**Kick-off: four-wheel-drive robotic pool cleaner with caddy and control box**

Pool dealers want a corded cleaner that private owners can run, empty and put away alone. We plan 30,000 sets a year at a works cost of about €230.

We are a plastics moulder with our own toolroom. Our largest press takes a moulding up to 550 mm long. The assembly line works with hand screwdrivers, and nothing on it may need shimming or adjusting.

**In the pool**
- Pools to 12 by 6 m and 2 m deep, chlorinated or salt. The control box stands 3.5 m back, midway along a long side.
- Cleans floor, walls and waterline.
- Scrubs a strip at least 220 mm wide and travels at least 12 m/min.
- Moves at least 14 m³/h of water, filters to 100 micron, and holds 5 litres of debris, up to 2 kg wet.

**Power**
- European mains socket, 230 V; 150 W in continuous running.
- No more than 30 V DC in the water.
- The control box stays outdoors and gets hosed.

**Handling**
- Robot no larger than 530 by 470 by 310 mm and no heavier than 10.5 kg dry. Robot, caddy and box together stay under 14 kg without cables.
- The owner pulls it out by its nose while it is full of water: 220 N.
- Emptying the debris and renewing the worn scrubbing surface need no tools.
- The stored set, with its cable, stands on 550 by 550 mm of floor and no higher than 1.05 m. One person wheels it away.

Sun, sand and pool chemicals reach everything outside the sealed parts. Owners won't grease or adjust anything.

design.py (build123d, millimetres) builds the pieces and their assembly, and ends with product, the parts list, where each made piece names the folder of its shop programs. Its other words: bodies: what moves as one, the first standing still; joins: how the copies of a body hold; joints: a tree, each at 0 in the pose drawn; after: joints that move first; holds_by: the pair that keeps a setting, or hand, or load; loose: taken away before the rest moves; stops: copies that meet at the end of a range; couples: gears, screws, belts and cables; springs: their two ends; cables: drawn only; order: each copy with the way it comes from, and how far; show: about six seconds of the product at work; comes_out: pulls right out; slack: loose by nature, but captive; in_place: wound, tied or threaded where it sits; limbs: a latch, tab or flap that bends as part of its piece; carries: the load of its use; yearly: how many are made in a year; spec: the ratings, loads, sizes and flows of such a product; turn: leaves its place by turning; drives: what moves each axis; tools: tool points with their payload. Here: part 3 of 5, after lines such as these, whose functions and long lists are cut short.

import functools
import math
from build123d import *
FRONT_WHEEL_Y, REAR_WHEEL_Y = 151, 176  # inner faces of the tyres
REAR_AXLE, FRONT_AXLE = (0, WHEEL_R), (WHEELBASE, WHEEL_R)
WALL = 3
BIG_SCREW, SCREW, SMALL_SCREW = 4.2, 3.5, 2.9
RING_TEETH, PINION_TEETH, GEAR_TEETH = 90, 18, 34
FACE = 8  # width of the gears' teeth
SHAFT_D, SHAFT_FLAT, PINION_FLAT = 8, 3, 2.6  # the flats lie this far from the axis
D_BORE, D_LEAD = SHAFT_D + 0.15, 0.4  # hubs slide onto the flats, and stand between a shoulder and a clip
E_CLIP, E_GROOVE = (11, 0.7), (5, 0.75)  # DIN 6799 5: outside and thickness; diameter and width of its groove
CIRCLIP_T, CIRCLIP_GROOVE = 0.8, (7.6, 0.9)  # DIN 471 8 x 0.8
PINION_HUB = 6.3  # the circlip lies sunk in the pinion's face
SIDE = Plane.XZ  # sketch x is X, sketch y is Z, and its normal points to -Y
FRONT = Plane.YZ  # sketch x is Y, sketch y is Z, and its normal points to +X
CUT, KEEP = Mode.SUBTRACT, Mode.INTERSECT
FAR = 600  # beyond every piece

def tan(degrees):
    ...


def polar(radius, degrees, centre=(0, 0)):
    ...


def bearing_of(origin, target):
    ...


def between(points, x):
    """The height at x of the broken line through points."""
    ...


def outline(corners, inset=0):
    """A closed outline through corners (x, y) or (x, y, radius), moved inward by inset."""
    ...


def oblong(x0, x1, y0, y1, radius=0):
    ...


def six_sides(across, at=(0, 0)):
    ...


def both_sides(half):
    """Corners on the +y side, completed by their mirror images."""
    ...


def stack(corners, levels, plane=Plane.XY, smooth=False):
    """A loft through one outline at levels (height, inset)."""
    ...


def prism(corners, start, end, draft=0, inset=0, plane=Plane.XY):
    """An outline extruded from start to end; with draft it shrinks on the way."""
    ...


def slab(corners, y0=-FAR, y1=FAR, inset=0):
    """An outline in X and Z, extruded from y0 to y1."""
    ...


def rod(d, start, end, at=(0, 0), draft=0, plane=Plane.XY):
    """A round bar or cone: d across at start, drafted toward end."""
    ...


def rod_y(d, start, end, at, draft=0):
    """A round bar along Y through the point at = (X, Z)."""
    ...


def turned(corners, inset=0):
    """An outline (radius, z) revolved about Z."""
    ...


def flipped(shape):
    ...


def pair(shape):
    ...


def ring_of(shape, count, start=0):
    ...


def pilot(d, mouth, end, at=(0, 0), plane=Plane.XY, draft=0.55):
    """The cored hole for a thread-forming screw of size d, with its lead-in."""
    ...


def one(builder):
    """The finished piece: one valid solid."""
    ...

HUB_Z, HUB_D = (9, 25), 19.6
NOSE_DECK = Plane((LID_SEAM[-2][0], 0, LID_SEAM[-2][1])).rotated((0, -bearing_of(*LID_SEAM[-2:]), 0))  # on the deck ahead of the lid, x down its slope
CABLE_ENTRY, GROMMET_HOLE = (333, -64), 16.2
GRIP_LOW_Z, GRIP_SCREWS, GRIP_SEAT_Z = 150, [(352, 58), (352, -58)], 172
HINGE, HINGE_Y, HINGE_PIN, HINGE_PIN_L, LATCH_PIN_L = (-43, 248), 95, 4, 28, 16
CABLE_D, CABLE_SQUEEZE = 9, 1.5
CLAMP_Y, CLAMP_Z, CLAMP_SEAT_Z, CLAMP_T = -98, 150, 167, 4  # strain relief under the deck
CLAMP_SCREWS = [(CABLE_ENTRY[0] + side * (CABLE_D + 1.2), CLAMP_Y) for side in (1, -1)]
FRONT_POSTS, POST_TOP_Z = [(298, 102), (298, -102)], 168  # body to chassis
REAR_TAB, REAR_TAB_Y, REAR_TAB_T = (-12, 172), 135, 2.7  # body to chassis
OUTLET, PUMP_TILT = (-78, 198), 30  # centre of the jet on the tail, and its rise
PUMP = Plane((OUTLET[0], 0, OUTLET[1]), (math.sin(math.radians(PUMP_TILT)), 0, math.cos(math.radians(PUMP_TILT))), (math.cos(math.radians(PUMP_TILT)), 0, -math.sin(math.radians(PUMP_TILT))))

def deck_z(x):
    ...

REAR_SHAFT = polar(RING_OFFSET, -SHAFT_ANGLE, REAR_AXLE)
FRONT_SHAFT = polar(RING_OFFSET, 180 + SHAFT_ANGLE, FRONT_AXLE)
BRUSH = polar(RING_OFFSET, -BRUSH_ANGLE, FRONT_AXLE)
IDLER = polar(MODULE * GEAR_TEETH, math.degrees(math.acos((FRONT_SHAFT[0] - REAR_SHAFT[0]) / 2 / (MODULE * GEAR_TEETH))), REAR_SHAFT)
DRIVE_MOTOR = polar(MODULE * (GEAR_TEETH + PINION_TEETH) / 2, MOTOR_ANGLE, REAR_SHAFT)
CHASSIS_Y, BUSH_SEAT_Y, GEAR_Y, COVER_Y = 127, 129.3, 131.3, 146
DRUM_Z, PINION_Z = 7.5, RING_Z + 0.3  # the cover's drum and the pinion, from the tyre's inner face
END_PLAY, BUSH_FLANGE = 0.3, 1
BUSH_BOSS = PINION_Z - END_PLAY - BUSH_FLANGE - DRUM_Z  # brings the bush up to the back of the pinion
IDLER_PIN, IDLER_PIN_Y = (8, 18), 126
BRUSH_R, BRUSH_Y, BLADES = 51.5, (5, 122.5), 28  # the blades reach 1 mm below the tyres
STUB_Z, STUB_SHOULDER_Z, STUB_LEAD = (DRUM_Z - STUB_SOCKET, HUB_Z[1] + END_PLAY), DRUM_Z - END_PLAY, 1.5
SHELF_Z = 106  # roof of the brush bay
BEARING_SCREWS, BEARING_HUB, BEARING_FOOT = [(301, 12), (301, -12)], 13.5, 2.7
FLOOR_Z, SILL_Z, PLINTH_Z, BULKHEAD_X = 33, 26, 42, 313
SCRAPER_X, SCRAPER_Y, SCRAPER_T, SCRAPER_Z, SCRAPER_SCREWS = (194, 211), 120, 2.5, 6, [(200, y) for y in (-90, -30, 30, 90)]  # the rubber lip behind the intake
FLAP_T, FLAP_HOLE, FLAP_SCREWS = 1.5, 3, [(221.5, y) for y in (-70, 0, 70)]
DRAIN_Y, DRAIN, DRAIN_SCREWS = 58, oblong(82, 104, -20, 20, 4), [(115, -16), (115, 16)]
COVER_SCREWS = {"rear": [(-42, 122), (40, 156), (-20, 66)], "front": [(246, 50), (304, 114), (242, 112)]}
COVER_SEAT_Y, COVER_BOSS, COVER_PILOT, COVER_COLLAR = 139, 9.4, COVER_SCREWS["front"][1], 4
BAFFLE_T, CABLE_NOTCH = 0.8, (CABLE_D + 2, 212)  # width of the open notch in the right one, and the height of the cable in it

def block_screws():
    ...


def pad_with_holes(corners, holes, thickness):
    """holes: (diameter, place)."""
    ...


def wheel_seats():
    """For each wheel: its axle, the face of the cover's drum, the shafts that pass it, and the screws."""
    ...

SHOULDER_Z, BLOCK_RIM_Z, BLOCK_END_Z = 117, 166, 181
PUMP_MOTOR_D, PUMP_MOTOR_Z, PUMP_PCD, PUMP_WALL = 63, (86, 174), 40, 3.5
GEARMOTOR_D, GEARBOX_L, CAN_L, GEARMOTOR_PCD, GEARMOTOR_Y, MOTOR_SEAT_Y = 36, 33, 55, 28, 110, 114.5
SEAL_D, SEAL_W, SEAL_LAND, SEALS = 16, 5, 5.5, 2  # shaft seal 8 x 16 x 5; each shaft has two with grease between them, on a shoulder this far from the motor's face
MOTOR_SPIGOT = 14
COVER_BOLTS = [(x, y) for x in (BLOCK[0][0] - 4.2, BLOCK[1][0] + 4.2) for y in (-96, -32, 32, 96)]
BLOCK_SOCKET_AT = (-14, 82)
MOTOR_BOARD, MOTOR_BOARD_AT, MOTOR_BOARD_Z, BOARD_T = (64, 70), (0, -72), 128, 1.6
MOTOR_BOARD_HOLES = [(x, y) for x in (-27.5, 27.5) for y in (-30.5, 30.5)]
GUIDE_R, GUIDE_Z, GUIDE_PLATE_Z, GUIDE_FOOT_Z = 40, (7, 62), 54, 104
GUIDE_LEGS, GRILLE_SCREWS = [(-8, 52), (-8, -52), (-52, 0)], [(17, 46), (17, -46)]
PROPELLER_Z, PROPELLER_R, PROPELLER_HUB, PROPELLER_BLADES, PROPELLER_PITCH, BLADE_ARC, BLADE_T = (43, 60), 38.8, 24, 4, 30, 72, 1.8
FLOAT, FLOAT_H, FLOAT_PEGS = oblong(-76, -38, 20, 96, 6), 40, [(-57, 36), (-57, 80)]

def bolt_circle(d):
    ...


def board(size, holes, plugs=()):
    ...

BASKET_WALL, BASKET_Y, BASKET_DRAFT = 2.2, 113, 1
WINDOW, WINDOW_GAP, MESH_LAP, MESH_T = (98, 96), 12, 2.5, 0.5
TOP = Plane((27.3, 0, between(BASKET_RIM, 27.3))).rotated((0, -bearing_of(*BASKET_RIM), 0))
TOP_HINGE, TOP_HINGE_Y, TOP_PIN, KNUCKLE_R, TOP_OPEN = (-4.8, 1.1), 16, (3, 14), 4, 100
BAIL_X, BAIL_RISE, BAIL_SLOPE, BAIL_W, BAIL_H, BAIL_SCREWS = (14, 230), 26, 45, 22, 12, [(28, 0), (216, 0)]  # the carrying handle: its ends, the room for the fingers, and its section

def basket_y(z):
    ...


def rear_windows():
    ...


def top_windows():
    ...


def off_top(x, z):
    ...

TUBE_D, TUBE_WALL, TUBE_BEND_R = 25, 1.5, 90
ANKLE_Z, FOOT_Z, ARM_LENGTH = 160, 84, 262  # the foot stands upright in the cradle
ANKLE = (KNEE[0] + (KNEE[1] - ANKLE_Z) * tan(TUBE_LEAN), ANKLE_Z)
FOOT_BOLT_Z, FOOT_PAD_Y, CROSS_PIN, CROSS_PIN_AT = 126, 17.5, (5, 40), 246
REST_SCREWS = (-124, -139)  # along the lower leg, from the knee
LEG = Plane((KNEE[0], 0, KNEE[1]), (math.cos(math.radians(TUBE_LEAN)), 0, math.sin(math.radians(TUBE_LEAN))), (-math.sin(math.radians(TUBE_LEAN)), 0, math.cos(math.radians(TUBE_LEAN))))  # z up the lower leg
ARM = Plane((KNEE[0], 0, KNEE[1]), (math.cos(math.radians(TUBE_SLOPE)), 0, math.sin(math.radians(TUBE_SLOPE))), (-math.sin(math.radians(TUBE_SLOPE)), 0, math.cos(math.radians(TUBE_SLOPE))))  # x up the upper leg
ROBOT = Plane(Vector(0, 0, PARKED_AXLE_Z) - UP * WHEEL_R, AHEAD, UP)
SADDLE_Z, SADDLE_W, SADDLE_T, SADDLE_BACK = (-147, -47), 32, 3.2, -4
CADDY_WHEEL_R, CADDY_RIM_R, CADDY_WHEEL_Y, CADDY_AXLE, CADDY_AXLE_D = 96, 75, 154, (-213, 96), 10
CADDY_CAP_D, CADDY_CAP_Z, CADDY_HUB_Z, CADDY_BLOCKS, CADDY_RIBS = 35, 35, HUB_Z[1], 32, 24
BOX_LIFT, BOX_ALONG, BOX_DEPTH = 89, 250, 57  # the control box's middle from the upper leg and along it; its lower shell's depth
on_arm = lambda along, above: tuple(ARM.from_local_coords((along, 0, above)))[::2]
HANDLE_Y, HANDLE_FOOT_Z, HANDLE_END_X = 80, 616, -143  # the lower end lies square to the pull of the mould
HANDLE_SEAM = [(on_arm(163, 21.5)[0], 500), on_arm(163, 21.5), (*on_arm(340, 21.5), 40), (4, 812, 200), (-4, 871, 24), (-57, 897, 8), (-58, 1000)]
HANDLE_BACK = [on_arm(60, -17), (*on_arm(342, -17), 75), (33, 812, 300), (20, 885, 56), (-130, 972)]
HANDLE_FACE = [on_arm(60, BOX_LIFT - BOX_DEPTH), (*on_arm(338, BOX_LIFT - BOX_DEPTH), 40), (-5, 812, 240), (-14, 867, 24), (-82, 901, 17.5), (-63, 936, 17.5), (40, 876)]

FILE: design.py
HANDLE_PLAN = [(28, HANDLE_FOOT_Z, 6), (HANDLE_Y + 6, 706), (HANDLE_Y + 6, 990)]  # seen from behind: Y, Z
HANDLE_WINDOW = oblong(-53, 53, 752, 889, 7)
HOOK = [(0, 714), (66, 719, 60), (100, 745, 40), (114, 779, 6), (132, 771, 9), (116, 722, 40), (50, 693, 60), (0, 689)]
HOOK_Y, HOOK_ROOT_X, HOOK_SCREWS = 32, 20, [(16, 710), (-16, 710)]
HOOK_PAD = [(HOOK_ROOT_X + 9, 690.3), (-8, 689, 40), (-30, 672.5), (-30, 740), (HOOK_ROOT_X + 9, 740)]  # it blends into the back
SWELL_Y, SWELL_H, SWELL_END = 15, 2.5, 276  # the back is raised over the tube
BOX_LIP, BOX_LIP_Y = [(-140, 637), (-143, 637.2), (-146.5, 642, 0.8), (-135.5, 642.4)], 24  # under the box's lower end
BOX_SEAT, BOX_SEAT_Y = [(-55, 712), (-48.5, 728, 4), (-38.5, 733), (-33.5, 748.5, 5), (-4, 752), (-4, 745), (-46, 710)], (74.6, 78)  # stepped cheeks beside the box's upper end
BOX_STUDS, KEYHOLE = [(-20, 26), (-20, -26)], 12.5  # the box hangs by two studs in keyholes, and comes off this far up the slope
STUD_D, STUD_L, STUD_FLANGE = 8, 3.4, (14, 1.6)
HANDLE_SCREWS = [(66.5, 838), (45, 700), (25, 657), (28, 902)]  # Y, Z; on both sides
FRONT_RIBS, BACK_RIBS, RAIL_Y, RAIL_T = (641, 678), (641, 660), 6, 1.8  # two rails in each shell clamp the tube, braced by cross ribs at these heights


def seam_x(z):
    return between([(c[1], c[0]) for c in HANDLE_SEAM], z)


def arm_x(z, above):
    """Where the height z meets a line parallel to the upper leg."""
    return between([on_arm(along, above)[::-1] for along in (0, 100)], z)


def behind_seam(shift=0):
    line = [(c[0] + shift, *c[1:]) for c in HANDLE_SEAM]
    return slab([*line, (400, 1000), (400, 500)])


@functools.cache
def handle_form(way, inset):
    """The rear (1) or front (-1) of the handle as a solid that runs on past the seam."""
    if way > 0:
        profile, edge, deep = [*HANDLE_BACK, (-330, 972), (-330, 530)], 14, 48
    else:
        profile, edge, deep = [*HANDLE_FACE, (120, 876), (120, 530)], 8, 16
    turns = [math.radians(16 * k) for k in range(6)]
    side = stack(profile, [(HANDLE_Y - edge + (edge - inset) * math.sin(t), inset + (deep - inset) * (1 - math.cos(t))) for t in turns], SIDE, True)
    match = lambda corners, x, draft, grow: prism(corners, x - way * 160, x + way * 160, draft, grow - 160 * tan(draft), FRONT)
    with BuildPart() as form:
        add([slab(profile, edge - HANDLE_Y, HANDLE_Y - edge, inset), *pair(side)])
        if way > 0:
            add(ARM * prism(oblong(150, SWELL_END, -SWELL_Y - SWELL_H, SWELL_Y + SWELL_H, 6), inset - 15, inset - 17 - SWELL_H, 20, inset * 0.8))
        add(match([(-c[0], *c[1:]) for c in HANDLE_PLAN[::-1]] + HANDLE_PLAN, -110, 0.6, inset), mode=KEEP)
        add(match(HANDLE_WINDOW, -14, -0.8, -inset), mode=CUT)
        add(slab(oblong(HANDLE_END_X - way * inset, 200, 500, 1000)), mode=KEEP)
        if way > 0:
            add(prism(oblong(-HOOK_Y - 0.4, HOOK_Y + 0.4, 660, HOOK[0][1] + 4.2, 4), HOOK_ROOT_X - inset, -30, -2, inset, FRONT) & slab(HOOK_PAD, inset=inset))
    return one(form)


def tube_way(grow=0):
    """The room for the tube in the rear shell, open toward the seam."""
    r = TUBE_D / 2 + grow
    return ARM * prism([(-r, -r, r - 0.01), (r, -r, r - 0.01), (r + 0.6, 60), (-r - 0.6, 60)], 100, ARM_LENGTH + 1, plane=FRONT)


def rails(way, top):
    """They run along the tube from the foot of the front (1) or rear (-1) shell."""
    rail = ARM * prism(oblong(100, 400, RAIL_Y - RAIL_T / 2, RAIL_Y + RAIL_T / 2), way * 9, way * 40, -1)
    return pair(rail & prism(oblong(-20, 20, HANDLE_FOOT_Z + 0.6, top + 0.6), -90 - way * 60, -90 + way * 60, 0.6, plane=FRONT))


def hook_form(inset):
    """The cable hook: a channel, open below."""
    channel = HOOK if not inset else [*HOOK[:4], (150, 763), (150, 660), (0, 660)]
    plan = both_sides([(HOOK_ROOT_X - 1, HOOK_Y), (108, HOOK_Y - 0.6, 30), (146, HOOK_Y - 14)])
    tip = prism(oblong(-HOOK_Y - 0.5, HOOK_Y + 0.5, 600, HOOK[3][1], 20), 0, 200, 0, inset, FRONT)
    return slab(channel, inset=inset) & prism(plan, 680, 800, 0.6, inset) & tip


@functools.cache
def make_hook():
    with BuildPart() as hook:
        add(hook_form(0))
        add(hook_form(WALL), mode=CUT)
        add([prism([(y - 3.9, z - 3.9, 3.8), (y + 3.9, z - 3.9, 3.8), (y + 4.1, z + 4.6), (y - 4.1, z + 4.6)], HOOK_ROOT_X + 1, HOOK_ROOT_X + 14, plane=FRONT) & slab(oblong(0, HOOK_ROOT_X + 13, 690, 720)) for y, z in HOOK_SCREWS])
        add(slab(oblong(0, HOOK_ROOT_X, 600, 800)), mode=CUT)
        add([pilot(BIG_SCREW, HOOK_ROOT_X, HOOK_ROOT_X + 15, at, FRONT) for at in HOOK_SCREWS], mode=CUT)
    return one(hook)


def handle_screws():
    """Y and Z of each screw, and X of the face where the shells meet there."""
    return [(side * y, z, seam_x(z) + 9) for y, z in HANDLE_SCREWS for side in (1, -1)]


@functools.cache
def make_handle_back():
    pin = on_arm(CROSS_PIN_AT, 0)
    with BuildPart() as room:
        add(handle_form(1, WALL))
        add([rod(8.6 + 4.6, x, 60, (y, z), -0.6, FRONT) for y, z, x in handle_screws()], mode=CUT)
        add([prism(oblong(-19, 19, z - 0.9, z + 0.9), arm_x(z, 4), 0, -0.6, plane=FRONT) for z in BACK_RIBS], mode=CUT)
        add(rails(-1, BACK_RIBS[-1]), mode=CUT)
        add(pair(prism(oblong(14.4, 16.4, pin[1] - 9, pin[1] + 9), pin[0] - 8, 0, -0.6, plane=FRONT)), mode=CUT)
    with BuildPart() as back:
        add(handle_form(1, 0))
        add(room.part, mode=CUT)
        add(behind_seam(0.3), mode=KEEP)
        add([tube_way(), slab([(pin[0] + CROSS_PIN[0] / 2, pin[1] - CROSS_PIN[0] / 2 - 0.03, 2.49), (pin[0] + CROSS_PIN[0] / 2, pin[1] + CROSS_PIN[0] / 2 + 0.03, 2.49), (pin[0] - 12, pin[1] + 2.7), (pin[0] - 12, pin[1] - 2.7)], -21, 21)], mode=CUT)
        add([s for y, z, x in handle_screws() for s in (rod(8.6, x + WALL, 70, (y, z), -0.6, FRONT), rod(BIG_SCREW + 0.4, x - 1, x + 4, (y, z), plane=FRONT))], mode=CUT)
        add([rod(BIG_SCREW + 0.4, HOOK_ROOT_X - 4, HOOK_ROOT_X + 1, at, plane=FRONT) for at in HOOK_SCREWS], mode=CUT)
    return one(back)


def keyhole(x, y):
    """The stud's flange passes the wide end, and its shank slides down the neck."""
    face, neck, wide = BOX_LIFT - BOX_DEPTH, STUD_D / 2 + 0.15, STUD_FLANGE[0] / 2 + 0.5
    half = [(-STUD_D / 2, neck, neck - 0.1), (KEYHOLE - wide - 1, neck), (KEYHOLE - wide + 1, wide, 1), (KEYHOLE + wide, wide, 2)]
    return ARM * Pos(BOX_ALONG + x, y) * prism(both_sides(half), face + 1, face - WALL - 1)


@functools.cache
def make_handle_front():
    with BuildPart() as posts:
        add([rod(8.6, x, -160, (y, z), -0.6, FRONT) for y, z, x in handle_screws()])
        add([*rails(1, FRONT_RIBS[-1]), *(prism(oblong(-RAIL_Y, RAIL_Y, z - 0.8, z + 0.8), arm_x(z, 6), -170, -0.6, plane=FRONT) for z in FRONT_RIBS)])
        add([ARM * slab(oblong(100, 400, -200, 9)), ARM * rod(TUBE_D, 100, 300, plane=FRONT)], mode=CUT)
        add(handle_form(-1, 1), mode=KEEP)
    with BuildPart() as front:
        add([handle_form(-1, 0), *pair(slab(BOX_SEAT) & prism(oblong(*BOX_SEAT_Y, 690, 760), 0, -70, 0.6, plane=FRONT))])
        add(slab(BOX_LIP) & prism(oblong(-BOX_LIP_Y, BOX_LIP_Y, 620, 660), -130, -150, 2, plane=FRONT))
        add([handle_form(-1, WALL), behind_seam(-0.3)], mode=CUT)
        add(posts.part)
        add([pilot(BIG_SCREW, x, x - 40, (y, z), FRONT) & handle_form(-1, WALL - 0.2) for y, z, x in handle_screws()], mode=CUT)
        add([keyhole(*at) for at in BOX_STUDS], mode=CUT)
    return one(front)


# ---------------------------------------------------------------- control box: x up the slope, z out of its face, origin in the middle of the band
BOX = Plane(ARM.from_local_coords((BOX_ALONG, 0, BOX_LIFT)), ARM.x_dir, ARM.z_dir)
BOX_PLAN = both_sides([(91, 101, 50), (-98, 99, 70)])
BOX_CROWN, BOX_ROUND, BAND, BAND_BEAD = 43, {1: 38, -1: 52}, 14, 1
CARRY_SLOT = oblong(61, 77, -38, 38, 7)
KEYPAD, KEYPAD_Z, KEYPAD_T = both_sides([(49, 71, 9), (-50, 66, 30)]), 38.5, 1.5
SHIELD, SHIELD_H = both_sides([(-57, 19, 3), (-88, 13, 7)]), 0.8  # a raised pad below the keypad
BUTTONS, LAMPS = [(4, 0, 22), (5, -50, 16), (-25, 0, 11)], [(4, 51), (-14, 32)]
KEY_MAT, KEY_MAT_T, KEY_MAT_Z = [(21, -62, 8), (21, 59, 6), (-6, 59, 8), (-35, 22, 8), (-35, -14, 8), (-9, -62, 8)], 0.7, KEYPAD_Z - 1
KEY_BEAD = (1.4, 1.25)  # only this bead round the mat is squeezed, and the face plate is welded down beside it
KEY_RIM, LAMP_D = 2, 3
KEYPAD_LINES = [[(22, 70), (20, 44), (5, 33), (5, 13)], [(48, 45), (37, 37), (37, 0)], [(-49, 32), (-42, 22), (-42, 0)]]
SOCKET, SOCKET_HOLE, POD_Y, POD_D, POD_DRAFT = (-27, -30), 20.2, 101, 36, 0.6
MAINS = (14, SOCKET[1])  # the cord enters on the far side, in line with the supply's terminals
MAINS_D, CORD_SQUEEZE, CORD_CLAMP_Y, CORD_END_Y, CORD_BAR = 7, 1.2, 70, 62, (24, 7, 3.5)  # a bar clamps its sheath on a rib; the cores are too short to reach the low voltage
CORD_SCREWS, CORD_BAR_Z = [(MAINS[0] + side * 8, CORD_CLAMP_Y) for side in (1, -1)], MAINS[1] + (MAINS_D - CORD_SQUEEZE) / 2
SLOT_GAP, SLOT_SEAL_T = 2.6, 3  # between the collars of the carrying slot, and the seal that they squeeze
BOX_SCREWS, BOX_POST_Z = [(-66, 50), (-66, -50), (60, 68), (60, -68)], 14
SUPPLY, SUPPLY_AT, SUPPLY_Z, SUPPLY_HOLES = (50.8, 101.6), (14, 0), -47, (44.5, 95.3)  # 4 x 2 inch open-frame supply
PANEL_BOARD, PANEL_BOARD_AT, PANEL_BOARD_Z, SWITCH_H = (60, 128), (-8, 0), 26, 5
PANEL_BOARD_HOLES = [(x, y) for x in (-25, 25) for y in (-38, 38)]


def dome(depth, inset):
    """One shell of the box as a solid: its wall is a quarter ellipse from the band to the flat face."""
    way, steps = math.copysign(1, depth), 6
    levels = []
    for k in range(steps + 1):
        turn = math.radians(3 + 77 * k / steps)
        rise = (math.sin(turn) - math.sin(math.radians(3))) / (math.sin(math.radians(80)) - math.sin(math.radians(3)))
        levels.append((way * (BAND / 2 - inset / 6 + (abs(depth) - BAND / 2 - inset * 5 / 6) * rise), inset + (BOX_ROUND[way] - inset) * (1 - math.cos(turn))))
    return stack(BOX_PLAN, levels, smooth=True)


def slot_wall(way, inset):
    return prism(CARRY_SLOT, 0, way * 70, -1.5, -inset)


def pod(at, inset):
    """The flat seat of a connector, on the +y side."""
    x, z = at
    r, top = POD_D / 2 - inset, inset / 3 - BAND / 2
    low, high = (POD_Y - inset + rise * tan(POD_DRAFT) for rise in (-40, 40))
    ends = prism([(0, z - 40), (low, z - 40), (high, z + 40), (0, z + 40)], -FAR, FAR, plane=FRONT)
    return slab([(x - r - 1, top), (x + r + 1, top), (x + r, z - r, r - 0.1), (x - r, z - r, r - 0.1)]) & ends


@functools.cache
def box_top_form(inset):
    with BuildPart() as form:
        add(dome(BOX_CROWN, inset))
        add([slot_wall(1, inset), prism(KEYPAD, KEYPAD_Z - inset, 70, -20, -0.3 - inset * 0.7)], mode=CUT)
    return one(form)


@functools.cache
def box_bottom_form(inset):
    with BuildPart() as form:
        add([dome(-BOX_DEPTH, inset), pod(MAINS, inset), flipped(pod(SOCKET, inset))])
        add(slot_wall(-1, inset), mode=CUT)
    return one(form)


def slot_collar(way):
    return prism(CARRY_SLOT, way * SLOT_GAP / 2, way * (BAND / 2 + 1), -1.5, -WALL + 0.3) - slot_wall(way, 0)


def panel_screws():
    return [(PANEL_BOARD_AT[0] + x, PANEL_BOARD_AT[1] + y) for x, y in PANEL_BOARD_HOLES]


def supply_screws():
    return [(SUPPLY_AT[0] + i * SUPPLY_HOLES[0] / 2, SUPPLY_AT[1] + j * SUPPLY_HOLES[1] / 2) for i in (1, -1) for j in (1, -1)]


@functools.cache
def make_box_top():
    seat = PANEL_BOARD_Z + BOARD_T
    with BuildPart() as room:
        add(box_top_form(WALL))
        add([*(rod(8, BOX_POST_Z, 60, at, -0.6) for at in BOX_SCREWS), *(rod(6.4, seat, 60, at, -1) for at in panel_screws())], mode=CUT)
    with BuildPart() as shell:
        add([box_top_form(0), prism(SHIELD, BAND, BOX_CROWN + 2, 1) & dome(BOX_CROWN, -SHIELD_H)])
        add(room.part, mode=CUT)
        add(slot_collar(1))
        add([*(pilot(BIG_SCREW, BOX_POST_Z, BOX_CROWN, at) & box_top_form(WALL - 0.2) for at in BOX_SCREWS), *(pilot(SMALL_SCREW, seat, KEYPAD_Z - 2.2, at) for at in panel_screws())], mode=CUT)
        add(prism(KEY_MAT, KEY_MAT_Z, KEYPAD_Z + 1, inset=-0.2), mode=CUT)
        add([*(rod(d, KEYPAD_Z - 4, KEYPAD_Z + 1, (x, y)) for x, y, d in BUTTONS), *(rod(5, KEYPAD_Z - 4, KEYPAD_Z + 1, at) for at in LAMPS)], mode=CUT)
    return one(shell)


@functools.cache
def make_box_bottom():
    with BuildPart() as shell:
        add(box_bottom_form(0))
        add(box_bottom_form(WALL), mode=CUT)
        add(slot_collar(-1))
        add([*(rod(8.6 + 4.8, BOX_POST_Z, -70, at, -0.8) & (dome(-BOX_DEPTH, 1) + prism(BOX_PLAN, -10, 30, 0, 5)) for at in BOX_SCREWS), *(rod(6.6, SUPPLY_Z, 1 - BOX_DEPTH, at, -1) for at in supply_screws())])
        add([s for at in BOX_SCREWS for s in (rod(8.6, BOX_POST_Z - WALL, -70, at, -0.8), rod(BIG_SCREW + 0.4, BOX_POST_Z - 4, BOX_POST_Z + 1, at))], mode=CUT)
        add([pilot(SMALL_SCREW, SUPPLY_Z, 1.5 - BOX_DEPTH, at) for at in supply_screws()], mode=CUT)
        add([rod(8, 1 - BOX_DEPTH, 11.5 - BOX_DEPTH, at, 1) for at in BOX_STUDS])
        add([pilot(SCREW, -BOX_DEPTH, 9.5 - BOX_DEPTH, at) for at in BOX_STUDS], mode=CUT)
        add([rod_y(SOCKET_HOLE, -POD_Y - 1, 4 - POD_Y, SOCKET), rod_y(16.2, POD_Y - 4, POD_Y + 1, MAINS)], mode=CUT)
        anvil = prism(oblong(CORD_SCREWS[1][0], CORD_SCREWS[0][0], CORD_CLAMP_Y - 0.9, CORD_CLAMP_Y + 0.9), CORD_BAR_Z - MAINS_D + CORD_SQUEEZE, -BOX_DEPTH, -0.6)
        add([s & dome(-BOX_DEPTH, 1) for s in (anvil, *(rod(6.2, CORD_BAR_Z, -BOX_DEPTH, at, -0.6) for at in CORD_SCREWS))])
        add([pilot(SMALL_SCREW, CORD_BAR_Z, CORD_BAR_Z - 21, at) for at in CORD_SCREWS], mode=CUT)
    return one(shell)

@functools.cache
def make_band():
    """The soft band between the shells: bumper and gasket in one."""
    half = BAND / 2
    with BuildPart() as band:
        add(stack(BOX_PLAN, [(-half, -0.6), (0, -1.3), (half, -0.6)]))
        add([prism(BOX_PLAN, 0, way * (half + 1.5), 1, WALL + 0.35) for way in (1, -1)])
        add([prism(BOX_PLAN, way * (half - 0.2), way * (half + BAND_BEAD), 14, 0.6) - prism(BOX_PLAN, way * (half - 0.2), way * (half + BAND_BEAD), -14, 2.4) for way in (1, -1)])  # beads that the shells squeeze
        add(stack(BOX_PLAN, [(-half - 2, WALL + 2), (0, WALL + 2.3), (half + 2, WALL + 2)]), mode=CUT)
    return one(band)


@functools.cache
def make_slot_seal():
    """Closes the joint round the carrying slot; its lips stand inside the box."""
    lip = SLOT_SEAL_T / 2 + 2
    with BuildPart() as seal:
        add(prism(CARRY_SLOT, -lip, lip, 0, -WALL - 1.5))
        add([prism(CARRY_SLOT, -lip, lip), *(prism(CARRY_SLOT, way * SLOT_SEAL_T / 2, way * lip, 0, -WALL + 0.1) for way in (1, -1))], mode=CUT)
    return one(seal)


@functools.cache
def make_keypad():
    top = KEYPAD_Z + KEYPAD_T
    with BuildPart() as keypad:
        add(prism(KEYPAD, KEYPAD_Z, top))
        for x, y, d in BUTTONS:
            add(Pos(x, y) * turned([(0, top - 0.5), (d / 2, top - 0.5), (d / 2 - 0.5, top + 0.8, 0.4), (0, top + 0.8)]))
        with BuildSketch(Plane.XY.offset(top)):  # ridges that divide the face
            for line in KEYPAD_LINES:
                for (x0, y0), (x1, y1) in zip(line, line[1:]):
                    for side in (1, -1):
                        with Locations(((x0 + x1) / 2, side * (y0 + y1) / 2)):
                            SlotCenterToCenter(math.hypot(x1 - x0, y1 - y0), 1.2, math.degrees(math.atan2(side * (y1 - y0), x1 - x0)))
            add(Face(outline(KEYPAD, 0.6)), mode=KEEP)
            with Locations(*((x, y) for x, y, _ in BUTTONS[:2])):
                Circle(BUTTONS[0][2] / 2 + 1.5, mode=CUT)
        extrude(amount=0.3)
        add([*(rod(d - 2 * KEY_RIM, KEYPAD_Z - 1, top + 1, (x, y)) for x, y, d in BUTTONS), *(rod(LAMP_D + 0.2, KEYPAD_Z - 1, top + 1, at) for at in LAMPS)], mode=CUT)
    return one(keypad)


@functools.cache
def make_key_mat():
    """Three keys and two lamp windows on one sealing sheet."""
    top, switch = KEYPAD_Z + KEYPAD_T, PANEL_BOARD_Z + BOARD_T + SWITCH_H
    with BuildPart() as mat:
        add(prism(KEY_MAT, KEY_MAT_Z, KEY_MAT_Z + KEY_BEAD[1]))
        add(prism(KEY_MAT, KEY_MAT_Z + KEY_MAT_T, top, -20, KEY_BEAD[0]), mode=CUT)
        for x, y, d in BUTTONS:
            r = d / 2 - KEY_RIM - 0.3
            add(Pos(x, y) * turned([(0, switch + 0.35), (1.6, switch + 0.35), (2, KEYPAD_Z - 0.4), (r, KEYPAD_Z - 0.4), (r - 0.1, top + 1.2, 0.8), (0, top + 1.2)]))
        add([rod(LAMP_D, KEYPAD_Z - 0.4, top + 0.4, at, 2) for at in LAMPS])
    return one(mat)


@functools.cache
def make_panel_board():
    return board(PANEL_BOARD, PANEL_BOARD_HOLES, PANEL_BOARD_PLUGS.values())


# ---------------------------------------------------------------- bought parts
PAN_HEADS = {BIG_SCREW: (8, 3.5), SCREW: (6.6, 2.9), SMALL_SCREW: (5.5, 2.4), 3: (5.6, 2.4), 4: (8, 3.1)}  # across and high
AXLE_SCREW, AXLE_WASHER, FOOT_BOLT, MOTOR_SCREW_L = (6, 12), (18, 6.4, 1.6), (6, 45, 10), 10  # ISO 7380, ISO 7093, ISO 4017, ISO 7045
BUSHES = {"journal": (6, 8, 6, 12), "shaft": (8, 10, 7.5, 15), "wheel": (12, 14, 15, 20)}  # bore, outside, length, flange; ISO 3547
# JST VH for the supply and the pump, and the smaller JST XA for the gear motors, so that neither lead fits the other's header
PLUG_PITCH, PLUG_HOLE, PLUG_H = {"VH": 3.96, "XA": 2.5}, {"VH": 1.7, "XA": 0.95}, {"VH": 16.5, "XA": 11.5}
XA_HEADER, XA_WALL = (7.5, 6.4, 8), 0.7  # long, wide and high, with two ways
MOTOR_BOARD_PLUGS = {"supply": (-12, 26, 3, "VH"), "left": (-24, -14, 2, "XA"), "right": (-24, 2, 2, "XA"), "pump": (12, 26, 2, "VH")}  # x, y, ways, series
PANEL_BOARD_PLUGS = {"supply": (23, -57, 2, "VH"), "robot": (-18, -57, 3, "VH")}
GEARMOTOR_TABS, PUMP_TABS, PUMP_TAB_Z, TAB_L = (-10, 10), (-6, 6), -72, 5
SUPPLY_TERMINAL_Y, SUPPLY_TERMINAL_Z, SUPPLY_PITCH = 44, 12, 7.6
GASKET_T = 1  # as squeezed
SOCKET_FLANGE, SOCKET_BACK, SOCKET_PINS = 3, 18, [polar(4.5, 90 + 120 * k) for k in range(3)]
GLAND_H, GLAND_THREAD = 23, 8
M12_NOSE, M12_PINS, M12_PIN_L, M12_PLUG = (5.5, 14.5), [polar(2.9, 120 * k) for k in range(3)], 12, (15.5, 50)  # IEC 61076-2-111; the plug passes the hole of the grommet
CABLE_PLUG_L, MAINS_PLUG_L = 72, 62


def hexagon(across, start, end):
    return prism(six_sides(across), start, end)


@functools.cache
def pan_screw(d, length, pointed=True):
    (head, high), r = PAN_HEADS[d], d / 2
    tip = [(0.1 * d, -length), (r, 0.8 * d - length)] if pointed else [(0.39 * d, -length), (r, 0.12 * d - length)]
    with BuildPart() as screw:
        add(turned([(0, -length), *tip, (r, 0), (head / 2, 0), (head / 2, high, 0.55 * high), (0, high)]))
        add(prism(oblong(-r, r, -0.12 * d, 0.12 * d), high + 0.1, 0.55 * high) + prism(oblong(-0.12 * d, 0.12 * d, -r, r), high + 0.1, 0.55 * high), mode=CUT)
    return one(screw)


@functools.cache
def make_axle_screw():
    (d, length), head, high = AXLE_SCREW, 10.5, 3.3
    with BuildPart() as screw:
        add(turned([(0, -length), (0.4 * d, -length), (d / 2, 0.6 - length), (d / 2, 0), (head / 2, 0), (head / 2, 0.8), (3.8, 2.7, 4), (2.4, high), (0, high)]))
        add(hexagon(4, high + 1, 1.2), mode=CUT)
    return one(screw)


@functools.cache
def make_axle_washer():
    with BuildPart() as washer:
        add(rod(AXLE_WASHER[0], 0, AXLE_WASHER[2]))
        Hole(AXLE_WASHER[1] / 2)
    return one(washer)


@functools.cache
def make_foot_bolt():
    d, length, across = FOOT_BOLT
    with BuildPart() as bolt:
        add([hexagon(across, 0, 4), turned([(0, -length), (0.4 * d, -length), (d / 2, 0.6 - length), (d / 2, 1), (0, 1)])])
    return one(bolt)


@functools.cache
def make_foot_nut():
    d, _, across = FOOT_BOLT
    with BuildPart() as nut:
        add([hexagon(across, 0, 5.2), rod(9.4, 5.2, 7, draft=20)])
        Hole(d / 2)
    return one(nut)


@functools.cache
def dowel(d, length):
    with BuildPart() as pin:
        Cylinder(d / 2, length, align=(Align.CENTER, Align.CENTER, Align.MIN))
        chamfer(pin.edges().filter_by(GeomType.CIRCLE), d / 10)
    return one(pin)


@functools.cache
def make_e_clip():  # DIN 6799
    with BuildPart() as clip:
        with BuildSketch():
            Circle(E_CLIP[0] / 2)
            Circle(E_GROOVE[0] / 2, mode=CUT)
            Rectangle(E_CLIP[0], 0.82 * E_GROOVE[0], align=(Align.MIN, Align.CENTER), mode=CUT)
        extrude(amount=E_CLIP[1])
    return one(clip)


@functools.cache
def make_circlip():  # DIN 471
    inner, lug, back, gap = CIRCLIP_GROOVE[0] / 2, 3.2, 1.5, 1.8
    with BuildPart() as ring:
        with BuildSketch():
            with Locations((-0.2 * back, 0)):
                Circle(inner + 0.8 * back)
            Rectangle(2 * inner + lug, gap + 4.8, align=(Align.MIN, Align.CENTER))
            Circle(inner + lug, mode=KEEP)
            Circle(inner, mode=CUT)
            Rectangle(2 * inner + lug, gap, align=(Align.MIN, Align.CENTER), mode=CUT)
            with Locations((5.4, 2.1), (5.4, -2.1)):
                Circle(0.6, mode=CUT)
        extrude(amount=CIRCLIP_T)
    return one(ring)


@functools.cache
def make_socket_gasket():
    with BuildPart() as gasket:
        add(rod(27, 0, GASKET_T * 1.2))
        Hole(10)
    return one(gasket)


@functools.cache
def bush(kind):
    inside, outside, length, flange = BUSHES[kind]
    with BuildPart() as sleeve:
        add(turned([(inside / 2, BUSH_FLANGE), (flange / 2, BUSH_FLANGE), (flange / 2, 0), (outside / 2, 0), (outside / 2, BUSH_FLANGE + 0.4 - length), (outside / 2 - 0.3, BUSH_FLANGE - length), (inside / 2, BUSH_FLANGE - length)]))
    return one(sleeve)


@functools.cache
def make_box_stud():
    flange, thick = STUD_FLANGE
    with BuildPart() as stud:
        add([rod(STUD_D, 0, STUD_L), rod(flange, STUD_L, STUD_L + thick)])
        Hole(SCREW / 2 + 0.1)
    return one(stud)


@functools.cache
def make_shaft_seal():
    r = SHAFT_D / 2
    with BuildPart() as seal:
        add(turned([(r + 0.6, 0), (SEAL_D / 2, 0), (SEAL_D / 2, SEAL_W), (SEAL_D / 2 - 1, SEAL_W), (SEAL_D / 2 - 1, 1.2), (r + 1.6, 1.2), (r + 1.8, SEAL_W - 0.6), (r + 0.6, SEAL_W - 0.6), (r, SEAL_W - 1.6)]))
    return one(seal)


def motor_case(d, length, pcd, thread):
    """The can of a motor behind z = 0, with its centring boss and tapped holes."""
    with BuildPart() as case:
        add(turned([(0, -length), (d / 2, -length, 1.5), (d / 2, 0, 0.8), (MOTOR_SPIGOT / 2 - 0.1, 0), (MOTOR_SPIGOT / 2 - 0.1, 2.5), (0, 2.5)]))
        add([rod(SHAFT_D + 0.06, 3, -20), *(rod(thread, 1, -8, at) for at in bolt_circle(pcd))], mode=CUT)
    return case.part


@functools.cache
def make_gear_motor():
    back = -GEARBOX_L - CAN_L
    with BuildPart() as motor:
        add(motor_case(GEARMOTOR_D, -back, GEARMOTOR_PCD, 3))
        add(rod(GEARMOTOR_D + 2, -GEARBOX_L, -GEARBOX_L - 1) - rod(GEARMOTOR_D - 1, 0, back), mode=CUT)
        add([rod(12, back + 1, back - 3), *(prism(oblong(x - 1.4, x + 1.4, -0.3, 0.3), back + 1, back - TAB_L) for x in GEARMOTOR_TABS)])
    return one(motor)


def motor_shaft(length, flat_length, flat, flats):
    with BuildPart() as spindle:
        add(turned([(0, -19.8), (SHAFT_D / 2, -19.8), (SHAFT_D / 2, length - 0.5), (SHAFT_D / 2 - 0.5, length), (0, length)]))
        add(ring_of(prism(oblong(flat, SHAFT_D, -SHAFT_D, SHAFT_D), length - flat_length, length + 1), flats), mode=CUT)
    return one(spindle)


@functools.cache
def make_gear_motor_shaft():
    pinion, flat = GEAR_Y - GEARMOTOR_Y, FACE + 0.2
    groove = (pinion + PINION_HUB, pinion + PINION_HUB + CIRCLIP_GROOVE[1])
    with BuildPart() as bar:
        add(motor_shaft(pinion + D_LEAD + flat, flat, PINION_FLAT, 2))
        add(turned(oblong(CIRCLIP_GROOVE[0] / 2, SHAFT_D, *groove)), mode=CUT)
    return one(bar)


@functools.cache
def make_pump_motor():
    r = PUMP_MOTOR_D / 2
    with BuildPart() as motor:
        add(motor_case(PUMP_MOTOR_D, PUMP_MOTOR_Z[1] - PUMP_MOTOR_Z[0], PUMP_PCD, 4))
        add([prism(oblong(x - 2.4, x + 2.4, r - 3, r + TAB_L), PUMP_TAB_Z - 0.4, PUMP_TAB_Z + 0.4) for x in PUMP_TABS])
    return one(motor)


PUMP_SHAFT_L = PUMP_MOTOR_Z[0] - PROPELLER_Z[0] - WALL


@functools.cache
def make_pump_shaft():
    with BuildPart() as spindle:
        add(motor_shaft(PUMP_SHAFT_L, PROPELLER_Z[1] - PROPELLER_Z[0] - WALL + 0.5, SHAFT_FLAT, 1))
        add(rod(4, PUMP_SHAFT_L + 1, PUMP_SHAFT_L - 10), mode=CUT)
    return one(spindle)


def plug_pins(ways, series):
    return [(k - (ways - 1) / 2) * PLUG_PITCH[series] for k in range(ways)]


@functools.cache
def board_plug(ways):
    """A keyed header with its latching plug."""
    half = ways * PLUG_PITCH["VH"] / 2
    with BuildPart() as plug:
        add([prism(oblong(-half, half, -4.8, 3.7), 0, 3.2), prism(oblong(0.1 - half, half - 0.1, -3.4, 3.4, 0.5), 3, PLUG_H["VH"])])
        add(prism([(3, 5), (4.2, 5), (5.4, 13), (4.4, 14), (3, 11)], -2.6, 2.6, plane=FRONT))
    return one(plug)


@functools.cache
def make_drive_plug():
    """A shrouded, keyed header with the latching plug of a gear motor's lead."""
    (length, wide, high), top = XA_HEADER, PLUG_H["XA"]
    x, y = length / 2, wide / 2
    with BuildPart() as plug:
        add(prism(oblong(-x, x, -y, y), 0, high))
        add(prism(oblong(XA_WALL - x, x - XA_WALL, XA_WALL - y, y - 2 * XA_WALL, 0.5), high - 1, top))
        add(prism(oblong(-1.5, 1.5, y - XA_WALL, y), high - 1, top))  # the latch
    return one(plug)


@functools.cache
def make_gland():
    with BuildPart() as gland:
        add(turned([(0, -GLAND_THREAD), (7.3, -GLAND_THREAD), (8, 0.7 - GLAND_THREAD), (8, 0), (9.4, 0), (9.4, 1), (8, 1), (8, 6.5), (9.1, 6.5), (9.1, GLAND_H, 3.6), (0, GLAND_H)]))
        add([hexagon(19, 1, 5.5), hexagon(19, 6.5, 14.7)])
        Hole(5)
    return one(gland)


@functools.cache
def make_cord_clamp():
    length, wide, thick = CORD_BAR
    return pad_with_holes(oblong(-length / 2, length / 2, -wide / 2, wide / 2, 3), [(SMALL_SCREW + 0.2, (x - MAINS[0], 0)) for x, _ in CORD_SCREWS], thick)


@functools.cache
def make_block_socket():
    """An M12 power connector with keyed pins; its flange presses an O-ring on the wall."""
    start, end = M12_NOSE
    with BuildPart() as socket:
        add(turned([(0, -GLAND_THREAD), (7.3, -GLAND_THREAD), (8, 0.7 - GLAND_THREAD), (8, 0), (9.4, 0), (9.4, 1), (6, 1), (6, end - 0.5), (5.5, end), (4.3, end), (4.3, start), (0, start)]))
        add([hexagon(19, 1, start - 1), prism(oblong(-4.4, -3.3, -0.7, 0.7), start, end - 1)])
        add([rod(1.5, -M12_PIN_L, end - 2, at) for at in M12_PINS])
    return one(socket)


@functools.cache
def make_robot_plug():
    """The coupling nut at z = 0, and the body that is moulded on the cable."""
    (d, length), deep = M12_PLUG, M12_NOSE[1] - M12_NOSE[0]
    with BuildPart() as plug:
        add(turned([(6, 0), (d / 2, 0, 0.5), (d / 2, 14, 0.5), (7, 14), (7, length - 14), (CABLE_D / 2 + 1, length), (0, length), (0, deep), (6, deep)]))
        add(rod(8.2, deep, 0.2))
        add([prism(oblong(-4.4, -3.1, -0.9, 0.9), 0, deep - 0.5), *(rod(1.6, 0, deep - 1, at) for at in M12_PINS)], mode=CUT)
    return one(plug)


@functools.cache
def locknut(across, d):
    with BuildPart() as nut:
        add(hexagon(across, 0, 4))
        Hole(d / 2)
    return one(nut)


@functools.cache
def make_grommet():
    r = CABLE_D / 2
    with BuildPart() as grommet:
        add(turned([(r, -WALL - 4), (7, -WALL - 4), (9.6, -WALL - 1), (9.6, -WALL), (7.9, -WALL), (7.9, 0), (11, 0), (11, 4.5, 2), (7, 5.5), (6, 9), (r, 9)]))
    return one(grommet)


@functools.cache
def make_socket():
    with BuildPart() as socket:
        add(turned([(0, 5 - SOCKET_BACK), (10, 5 - SOCKET_BACK), (10, 0), (13.5, 0), (13.5, SOCKET_FLANGE), (10, SOCKET_FLANGE), (10, SOCKET_FLANGE + 8), (0, SOCKET_FLANGE + 8)]))
        add([rod(2.6, 6 - SOCKET_BACK, -SOCKET_BACK, at) for at in SOCKET_PINS])
        add([*(rod(2.4, SOCKET_FLANGE + 9, 0, at) for at in SOCKET_PINS), prism(oblong(-1, 1, -9, -6.5), SOCKET_FLANGE + 9, SOCKET_FLANGE)], mode=CUT)
    return one(socket)


@functools.cache
def make_socket_cap():
    with BuildPart() as cap:
        add(turned([(10, 0), (13.5, 0), (13.5, 11, 1.5), (9, 11), (8.5, 10), (2.6, 10), (2.2, 14, 1), (0, 14), (0, 8.2), (10, 8.2)]))
        add(ring_of(rod(2.4, 1.5, 12, (14, 0)), 14), mode=CUT)
    return one(cap)


@functools.cache
def make_cable_plug():
    """Three pins inside a locking ring; the cable enters at z = 0."""
    with BuildPart() as plug:
        add(turned([(0, 0), (6, 0), (7, 18), (11, 24, 4), (11, 52), (13.5, 52, 1), (13.5, CABLE_PLUG_L, 1), (10, CABLE_PLUG_L), (10, CABLE_PLUG_L - 8), (0, CABLE_PLUG_L - 8)]))
        add([rod(2.3, CABLE_PLUG_L - 9, CABLE_PLUG_L - 1, at) for at in SOCKET_PINS])
    return one(plug)


@functools.cache
def make_mains_plug():  # CEE 7/17
    with BuildPart() as plug:
        add(turned([(0, 0), (5, 0), (6.5, 18), (11, 26, 8), (12, MAINS_PLUG_L - 16, 6), (18.2, MAINS_PLUG_L - 5), (18.2, MAINS_PLUG_L), (0, MAINS_PLUG_L)]))
        add([Pos(0, y) * turned([(0, MAINS_PLUG_L - 1), (2.4, MAINS_PLUG_L - 1), (2.4, MAINS_PLUG_L + 19, 1.8), (0, MAINS_PLUG_L + 19)]) for y in (-9.5, 9.5)])
    return one(plug)


@functools.cache
def make_power_supply():
    with BuildPart() as supply:
        add(board(SUPPLY, [(x - SUPPLY_AT[0], y - SUPPLY_AT[1]) for x, y in supply_screws()]))
        add([prism(oblong(-15, 15, -18, 10, 2), 1, 28), rod(18, 1, 30, (-8, 25)), prism(oblong(5, 18, 16, 34, 1), 1, 20), *(rod(10, 1, 22, (x, -29)) for x in (-12, 0, 12))])  # transformer, capacitors, filter
        add([prism(oblong(x - 1.5, x + 1.5, -34, 34), 1, 29) for x in (-22, 22)])  # heat sinks
        add(pair(prism(oblong(-SUPPLY_PITCH, SUPPLY_PITCH, SUPPLY_TERMINAL_Y - 4, SUPPLY_TERMINAL_Y + 4), 1, SUPPLY_TERMINAL_Z)))
    return one(supply)


@functools.cache
def make_axle_cap():
    r, top, teeth_r = 9.75, 7.4, CADDY_AXLE_D / 2 - 0.045  # its sprung teeth are drawn as they bite, spread by the axle
    with BuildPart() as cap:
        add(turned([(teeth_r, 1.3), (r - 0.6, 0), (r, 0), (r, top, 5.5), (0, top), (0, top - 0.4), (r - 0.4, top - 0.4, 5.1), (r - 0.4, 0.4), (teeth_r, 1.7)]))
        add(ring_of(prism(oblong(0, r - 1.4, -0.6, 0.6), -1, 2), 6), mode=CUT)
    return one(cap)


# ---------------------------------------------------------------- where each copy stands; the left one comes first
SIDES = (1, -1)
SPOKES_REAR, SPOKES_FRONT, SPOKES_CADDY = 18, 61, (57, 45)
RIGHT_AXIS, UP_AXIS = (1, 0, 0), (0, 0, 1)


def in_ring(turn, axle, shaft):
    """The turn of a pinion whose teeth stand in the gaps of a wheel's ring."""
    toward = bearing_of(axle, shaft)
    return toward + (turn - toward) * RING_TEETH / PINION_TEETH


def in_mesh(turn, centre, other, count=GEAR_TEETH):
    """The turn of a gear whose teeth stand in the gaps of a transmission gear."""
    toward = bearing_of(centre, other)
    return toward + 180 + (180 - (turn - toward) * GEAR_TEETH) / count


REAR_TURN = in_ring(SPOKES_REAR, REAR_AXLE, REAR_SHAFT)
MOTOR_TURN = in_mesh(REAR_TURN, REAR_SHAFT, DRIVE_MOTOR, PINION_TEETH)
IDLER_TURN = in_mesh(REAR_TURN, REAR_SHAFT, IDLER)
FRONT_TURN = in_mesh(IDLER_TURN, IDLER, FRONT_SHAFT)
FRONT_TURN += round((in_ring(SPOKES_FRONT, FRONT_AXLE, FRONT_SHAFT) - FRONT_TURN) * GEAR_TEETH / 360) * 360 / GEAR_TEETH
FRONT_WHEEL_TURN = SPOKES_FRONT + (FRONT_TURN - in_ring(SPOKES_FRONT, FRONT_AXLE, FRONT_SHAFT)) * PINION_TEETH / RING_TEETH
BRUSH_TURN = in_ring(FRONT_WHEEL_TURN, FRONT_AXLE, BRUSH)
PINIONS = [(REAR_SHAFT, REAR_WHEEL_Y + PINION_Z, REAR_TURN), (FRONT_SHAFT, FRONT_WHEEL_Y + PINION_Z, FRONT_TURN), (BRUSH, FRONT_WHEEL_Y + PINION_Z, BRUSH_TURN)]


def across(at, y, turn=0, outward=1, frame=ROBOT, sides=SIDES):
    """Places on both sides at (X, Z), y from the middle, with z pointing outward or inward."""
    return [frame.location * Plane((at[0], side * y, at[1]), (polar(1, turn)[0], 0, polar(1, turn)[1]), (0, side * outward, 0)).location for side in sides]


def upright(frame, spots, z, way=1):
    """Places at spots (x, y) and height z of a frame, with z pointing up or down."""
    return [frame.location * Plane((*at[:2], z), RIGHT_AXIS, (0, 0, way)).location for at in spots]


def along_x(frame, spots, way=1):
    return [frame.location * Plane(at, (0, 1, 0), (way, 0, 0)).location for at in spots]


def at_wheels(z, outward=1):
    return across(REAR_AXLE, REAR_WHEEL_Y + z, SPOKES_REAR, outward) + across(FRONT_AXLE, FRONT_WHEEL_Y + z, FRONT_WHEEL_TURN, outward)


def at_caddy_wheels(z):
    return [across(CADDY_AXLE, CADDY_WHEEL_Y + z, turn, frame=Plane.XY, sides=[side])[0] for side, turn in zip(SIDES, SPOKES_CADDY)]


def on_board(origin, plugs, ways, series="VH"):
    return [(origin[0] + x, origin[1] + y) for x, y, *kind in plugs.values() if kind == [ways, series]]


def side_wall(side):
    lean = polar(1, 90 - side * BASKET_DRAFT)
    return ROBOT.location * Plane((0, side * basket_y(0) + (side > 0) * MESH_T, 0), RIGHT_AXIS, (0, -lean[1], lean[0])).location


ON_ROBOT, ON_PUMP, ON_BOX, ON_FLOOR = [ROBOT.location], [ROBOT.location * PUMP.location], [BOX.location], [Location()]
BLOCK_FRAME, TOP_FRAME, WORLD = Plane(ON_PUMP[0]), Plane(ROBOT.location * TOP.location), Plane.XY
GROMMET = Plane(ROBOT.location * NOSE_DECK.shift_origin((*CABLE_ENTRY, deck_z(CABLE_ENTRY[0]))).location)
GLAND_FACE, SOCKET_FACE = (Plane(BOX.location * Plane((x, side * POD_Y, z), RIGHT_AXIS, (0, side, -tan(POD_DRAFT))).location) for side, (x, z) in zip(SIDES, (MAINS, SOCKET)))
GEARMOTORS = across(DRIVE_MOTOR, GEARMOTOR_Y, 90 - PUMP_TILT)
PUMP_MOTOR = upright(BLOCK_FRAME, [(0, 0)], PUMP_MOTOR_Z[0], -1)
DRAIN_SPOTS = [(x, side * DRAIN_Y + y) for side in SIDES for x, y in DRAIN_SCREWS]
CABLE_END, MAINS_END = Plane((72, 56, 672), RIGHT_AXIS, (0, 0, -1)), Plane((76, 156, 668), RIGHT_AXIS, (0, 0, -1))  # the plugs hang behind the coil

PLACES = {
    "Cradle": ON_FLOOR,
    "Caddy axle": across(CADDY_AXLE, 0, frame=WORLD, sides=[1]),
    "Caddy wheel": at_caddy_wheels(0),
    "Caddy tyre": at_caddy_wheels(0),
    "Caddy hub cap": at_caddy_wheels(0),
    "Push-on cap": at_caddy_wheels(CADDY_HUB_Z + END_PLAY),
    "Tube": ON_FLOOR,
    "Foot bolt": across((ANKLE[0], FOOT_BOLT_Z), FOOT_PAD_Y, frame=WORLD, sides=[1]),
    "Foot nut": across((ANKLE[0], FOOT_BOLT_Z), FOOT_PAD_Y, frame=WORLD, sides=[-1]),
    "Robot rest": [LEG.location],
    "Rest screw": along_x(LEG, [(TUBE_D / 2 + SADDLE_T, 0, z) for z in REST_SCREWS]),
    "Cross pin": across(on_arm(CROSS_PIN_AT, 0), -CROSS_PIN[1] / 2, frame=WORLD, sides=[1]),
    "Handle back": ON_FLOOR,
    "Handle front": ON_FLOOR,
    "Handle screw": along_x(WORLD, [(x + WALL, y, z) for y, z, x in handle_screws()]),
    "Cable hook": ON_FLOOR,
    "Hook screw": along_x(WORLD, [(HOOK_ROOT_X - WALL, y, z) for y, z in HOOK_SCREWS], -1),

    "Box bottom": ON_BOX,
    "Box top": ON_BOX,
    "Box band": ON_BOX,
    "Slot seal": ON_BOX,
    "Keypad": ON_BOX,
    "Key mat": ON_BOX,
    "Box screw": upright(BOX, BOX_SCREWS, BOX_POST_Z - WALL, -1),
    "Box stud": upright(BOX, BOX_STUDS, -BOX_DEPTH, -1),
    "Stud screw": upright(BOX, BOX_STUDS, -BOX_DEPTH - STUD_L - STUD_FLANGE[1], -1),
    "Power supply": upright(BOX, [SUPPLY_AT], SUPPLY_Z),
    "Supply screw": upright(BOX, supply_screws(), SUPPLY_Z + BOARD_T),
    "Panel board": upright(BOX, [PANEL_BOARD_AT], PANEL_BOARD_Z),
    "Panel screw": upright(BOX, panel_screws(), PANEL_BOARD_Z, -1),
    "Panel plug 2-way": upright(BOX, on_board(PANEL_BOARD_AT, PANEL_BOARD_PLUGS, 2), PANEL_BOARD_Z, -1),
    "Panel plug 3-way": upright(BOX, on_board(PANEL_BOARD_AT, PANEL_BOARD_PLUGS, 3), PANEL_BOARD_Z, -1),
    "Socket gasket": [SOCKET_FACE.location],
    "Socket": upright(SOCKET_FACE, [(0, 0)], GASKET_T),
    "Socket nut": upright(SOCKET_FACE, [(0, 0)], -WALL, -1),
    "Socket cap": upright(SOCKET_FACE, [(0, 0)], GASKET_T + SOCKET_FLANGE),
    "Cord clamp": upright(BOX, [(MAINS[0], CORD_CLAMP_Y)], CORD_BAR_Z),
    "Cord screw": upright(BOX, CORD_SCREWS, CORD_BAR_Z + CORD_BAR[2]),
    "Mains gland": [GLAND_FACE.location],
    "Mains gland nut": upright(GLAND_FACE, [(0, 0)], -WALL, -1),

    "Cable plug": [CABLE_END.location],
    "Mains plug": [MAINS_END.location],

    "Chassis": ON_ROBOT,
    "Journal bush": across(REAR_SHAFT, BUSH_SEAT_Y) + across(FRONT_SHAFT, BUSH_SEAT_Y),
    "Idler pin": across(IDLER, IDLER_PIN_Y),
    "Brush bearing": ON_ROBOT,
    "Bearing screw": upright(ROBOT, BEARING_SCREWS, SHELF_Z - BEARING_FOOT, -1),
    "Intake flap": upright(ROBOT, [(0, 0)], PLINTH_Z),
    "Intake screw": upright(ROBOT, FLAP_SCREWS, PLINTH_Z + FLAP_T),
    "Drain flap": upright(ROBOT, [(0, side * DRAIN_Y) for side in SIDES], FLOOR_Z - FLAP_T),
    "Drain screw": upright(ROBOT, DRAIN_SPOTS, FLOOR_Z - FLAP_T, -1),
    "Scraper": ON_ROBOT,
    "Scraper screw": upright(ROBOT, SCRAPER_SCREWS, SILL_Z - SCRAPER_T, -1),
    "Motor housing": ON_PUMP,
    "Shaft seal": [place for k in range(SEALS) for place in across(DRIVE_MOTOR, GEARMOTOR_Y + SEAL_LAND + k * SEAL_W) + upright(BLOCK_FRAME, [(0, 0)], PUMP_MOTOR_Z[0] - SEAL_LAND - k * SEAL_W, -1)],
    "Block socket": upright(BLOCK_FRAME, [BLOCK_SOCKET_AT], SHOULDER_Z, -1),
    "Block socket nut": upright(BLOCK_FRAME, [BLOCK_SOCKET_AT], SHOULDER_Z + WALL),
    "Robot plug": upright(BLOCK_FRAME, [BLOCK_SOCKET_AT], SHOULDER_Z - M12_NOSE[0], -1),
    "Gear motor": GEARMOTORS,
    "Gear motor screw": [motor * Pos(*at, MOTOR_SEAT_Y - GEARMOTOR_Y) for motor in GEARMOTORS for at in bolt_circle(GEARMOTOR_PCD)],
    "Pump motor": PUMP_MOTOR,
    "Pump motor screw": upright(BLOCK_FRAME, bolt_circle(PUMP_PCD), PUMP_MOTOR_Z[0] - PUMP_WALL, -1),
    "Motor board": upright(BLOCK_FRAME, [MOTOR_BOARD_AT], MOTOR_BOARD_Z),
    "Motor board screw": upright(BLOCK_FRAME, [(MOTOR_BOARD_AT[0] + x, MOTOR_BOARD_AT[1] + y) for x, y in MOTOR_BOARD_HOLES], MOTOR_BOARD_Z + BOARD_T),
    "Board plug 2-way": upright(BLOCK_FRAME, on_board(MOTOR_BOARD_AT, MOTOR_BOARD_PLUGS, 2), MOTOR_BOARD_Z + BOARD_T),
    "Board plug 3-way": upright(BLOCK_FRAME, on_board(MOTOR_BOARD_AT, MOTOR_BOARD_PLUGS, 3), MOTOR_BOARD_Z + BOARD_T),
    "Drive plug": upright(BLOCK_FRAME, on_board(MOTOR_BOARD_AT, MOTOR_BOARD_PLUGS, 2, "XA"), MOTOR_BOARD_Z + BOARD_T),
    "Housing O-ring": ON_PUMP,
    "Motor cover": ON_PUMP,
    "Motor cover screw": upright(BLOCK_FRAME, COVER_BOLTS, BLOCK_RIM_Z + WALL),
    "Flow guide": ON_PUMP,
    "Guide screw": upright(BLOCK_FRAME, GUIDE_LEGS, GUIDE_FOOT_Z - WALL, -1),
    "Float": upright(BLOCK_FRAME, [(0, 0), (0, -FLOAT[0][1] - FLOAT[2][1])], 0),
    "Left baffle": [ROBOT.location * SIDE.offset(-CHASSIS_Y - BAFFLE_T).location],
    "Right baffle": [ROBOT.location * SIDE.offset(CHASSIS_Y).location],
    "Block screw": [place for at in block_screws() for place in across(at, CHASSIS_Y + BAFFLE_T)],
    "Upper body": ON_ROBOT,
    "Front handle": ON_ROBOT,
    "Front handle screw": upright(ROBOT, GRIP_SCREWS, GRIP_SEAT_Z - 0.8 * WALL, -1),
    "Grommet": [GROMMET.location],
    "Cable clamp": ON_ROBOT,
    "Clamp screw": upright(ROBOT, CLAMP_SCREWS, CLAMP_SEAT_Z - WALL, -1),
    "Body screw": upright(ROBOT, FRONT_POSTS, POST_TOP_Z + WALL) + across(REAR_TAB, REAR_TAB_Y + REAR_TAB_T),
    "Outlet grille": ON_PUMP,
    "Grille screw": upright(BLOCK_FRAME, GRILLE_SCREWS, GUIDE_Z[0] - 2.5, -1),
    "Left cover": ON_ROBOT,
    "Right cover": ON_ROBOT,
    "Cover bush": [place for _, face, shafts, _ in wheel_seats() for at in shafts for place in across(at, face + BUSH_BOSS)],
    "Cover screw": [place for group in COVER_SCREWS.values() for at in group for place in across(at, COVER_SEAT_Y + WALL)],
    "Stub axle": across(REAR_AXLE, REAR_WHEEL_Y) + across(FRONT_AXLE, FRONT_WHEEL_Y),
    "Stub washer": at_wheels(STUB_Z[0] - WALL, -1),
    "Stub screw": at_wheels(STUB_Z[0] - WALL - AXLE_WASHER[2], -1),
    "Wheel washer": at_wheels(STUB_Z[1]),
    "Wheel screw": at_wheels(STUB_Z[1] + AXLE_WASHER[2]),
    "Hinge pin": across(HINGE, HINGE_Y - HINGE_PIN_L / 2),

    "Gear motor shaft": across(DRIVE_MOTOR, GEARMOTOR_Y, MOTOR_TURN),
    "Motor pinion": across(DRIVE_MOTOR, GEAR_Y, MOTOR_TURN),
    "Motor circlip": across(DRIVE_MOTOR, GEAR_Y + PINION_HUB, MOTOR_TURN + 180),
    "Rear shaft": across(REAR_SHAFT, 0, REAR_TURN),
    "Front shaft": across(FRONT_SHAFT, 0, FRONT_TURN),
    "Transmission gear": across(REAR_SHAFT, GEAR_Y, REAR_TURN) + across(FRONT_SHAFT, GEAR_Y, FRONT_TURN),
    "Idler gear": across(IDLER, GEAR_Y, IDLER_TURN),
    "Wheel pinion": across(*PINIONS[0]) + across(*PINIONS[1]),
    "Gear clip": across(REAR_SHAFT, GEAR_Y, REAR_TURN, -1) + across(FRONT_SHAFT, GEAR_Y, FRONT_TURN, -1),
    "Pinion circlip": [place for at, y, turn in PINIONS for place in across(at, y + PINION_HUB, turn + 180)],
    "Wheel": at_wheels(0),
    "Tyre": at_wheels(0),
    "Hub cap": at_wheels(0),
    "Wheel bush": at_wheels(HUB_Z[0], -1),
    "Brush shaft": across(BRUSH, 0, BRUSH_TURN),
    "Brush pinion": across(*PINIONS[2]),

    "Brush clip": across(BRUSH, GEAR_Y, 135, -1) + across(BRUSH, BRUSH_Y[0], 135, -1),
    "Brush core": across(BRUSH, BRUSH_Y[0], BRUSH_TURN) + across(BRUSH, BRUSH_Y[1], BRUSH_TURN, -1),
    "Brush mat": across(BRUSH, BRUSH_Y[0], BRUSH_TURN, sides=[1]) + across(BRUSH, BRUSH_Y[1], BRUSH_TURN, -1, sides=[-1]),
    "Pump shaft": PUMP_MOTOR,
    "Propeller": ON_PUMP,
    "Propeller screw": upright(BLOCK_FRAME, [(0, 0)], PROPELLER_Z[0], -1),

    "Canister": ON_ROBOT,
    "Canister pin": across(off_top(*TOP_HINGE), TOP_HINGE_Y - TOP_PIN[1] / 2),
    "Wall mesh": [ROBOT.location * place for place in rear_windows()],
    "Side mesh": [side_wall(side) for side in SIDES],
    "Floor mesh": upright(ROBOT, [(0, 0)], PLINTH_Z - MESH_T),

    "Canister top": [TOP_FRAME.location],
    "Top mesh": [TOP_FRAME.location * place for place in top_windows()],
    "Canister handle": [TOP_FRAME.location],
    "Canister screw": upright(TOP_FRAME, BAIL_SCREWS, 2 * BASKET_WALL + 0.2),

    "Lid": ON_ROBOT,
    "Left trim": ON_ROBOT,
    "Right trim": ON_ROBOT,
    "Lid float": ON_ROBOT,
    "Latch holder": ON_ROBOT,
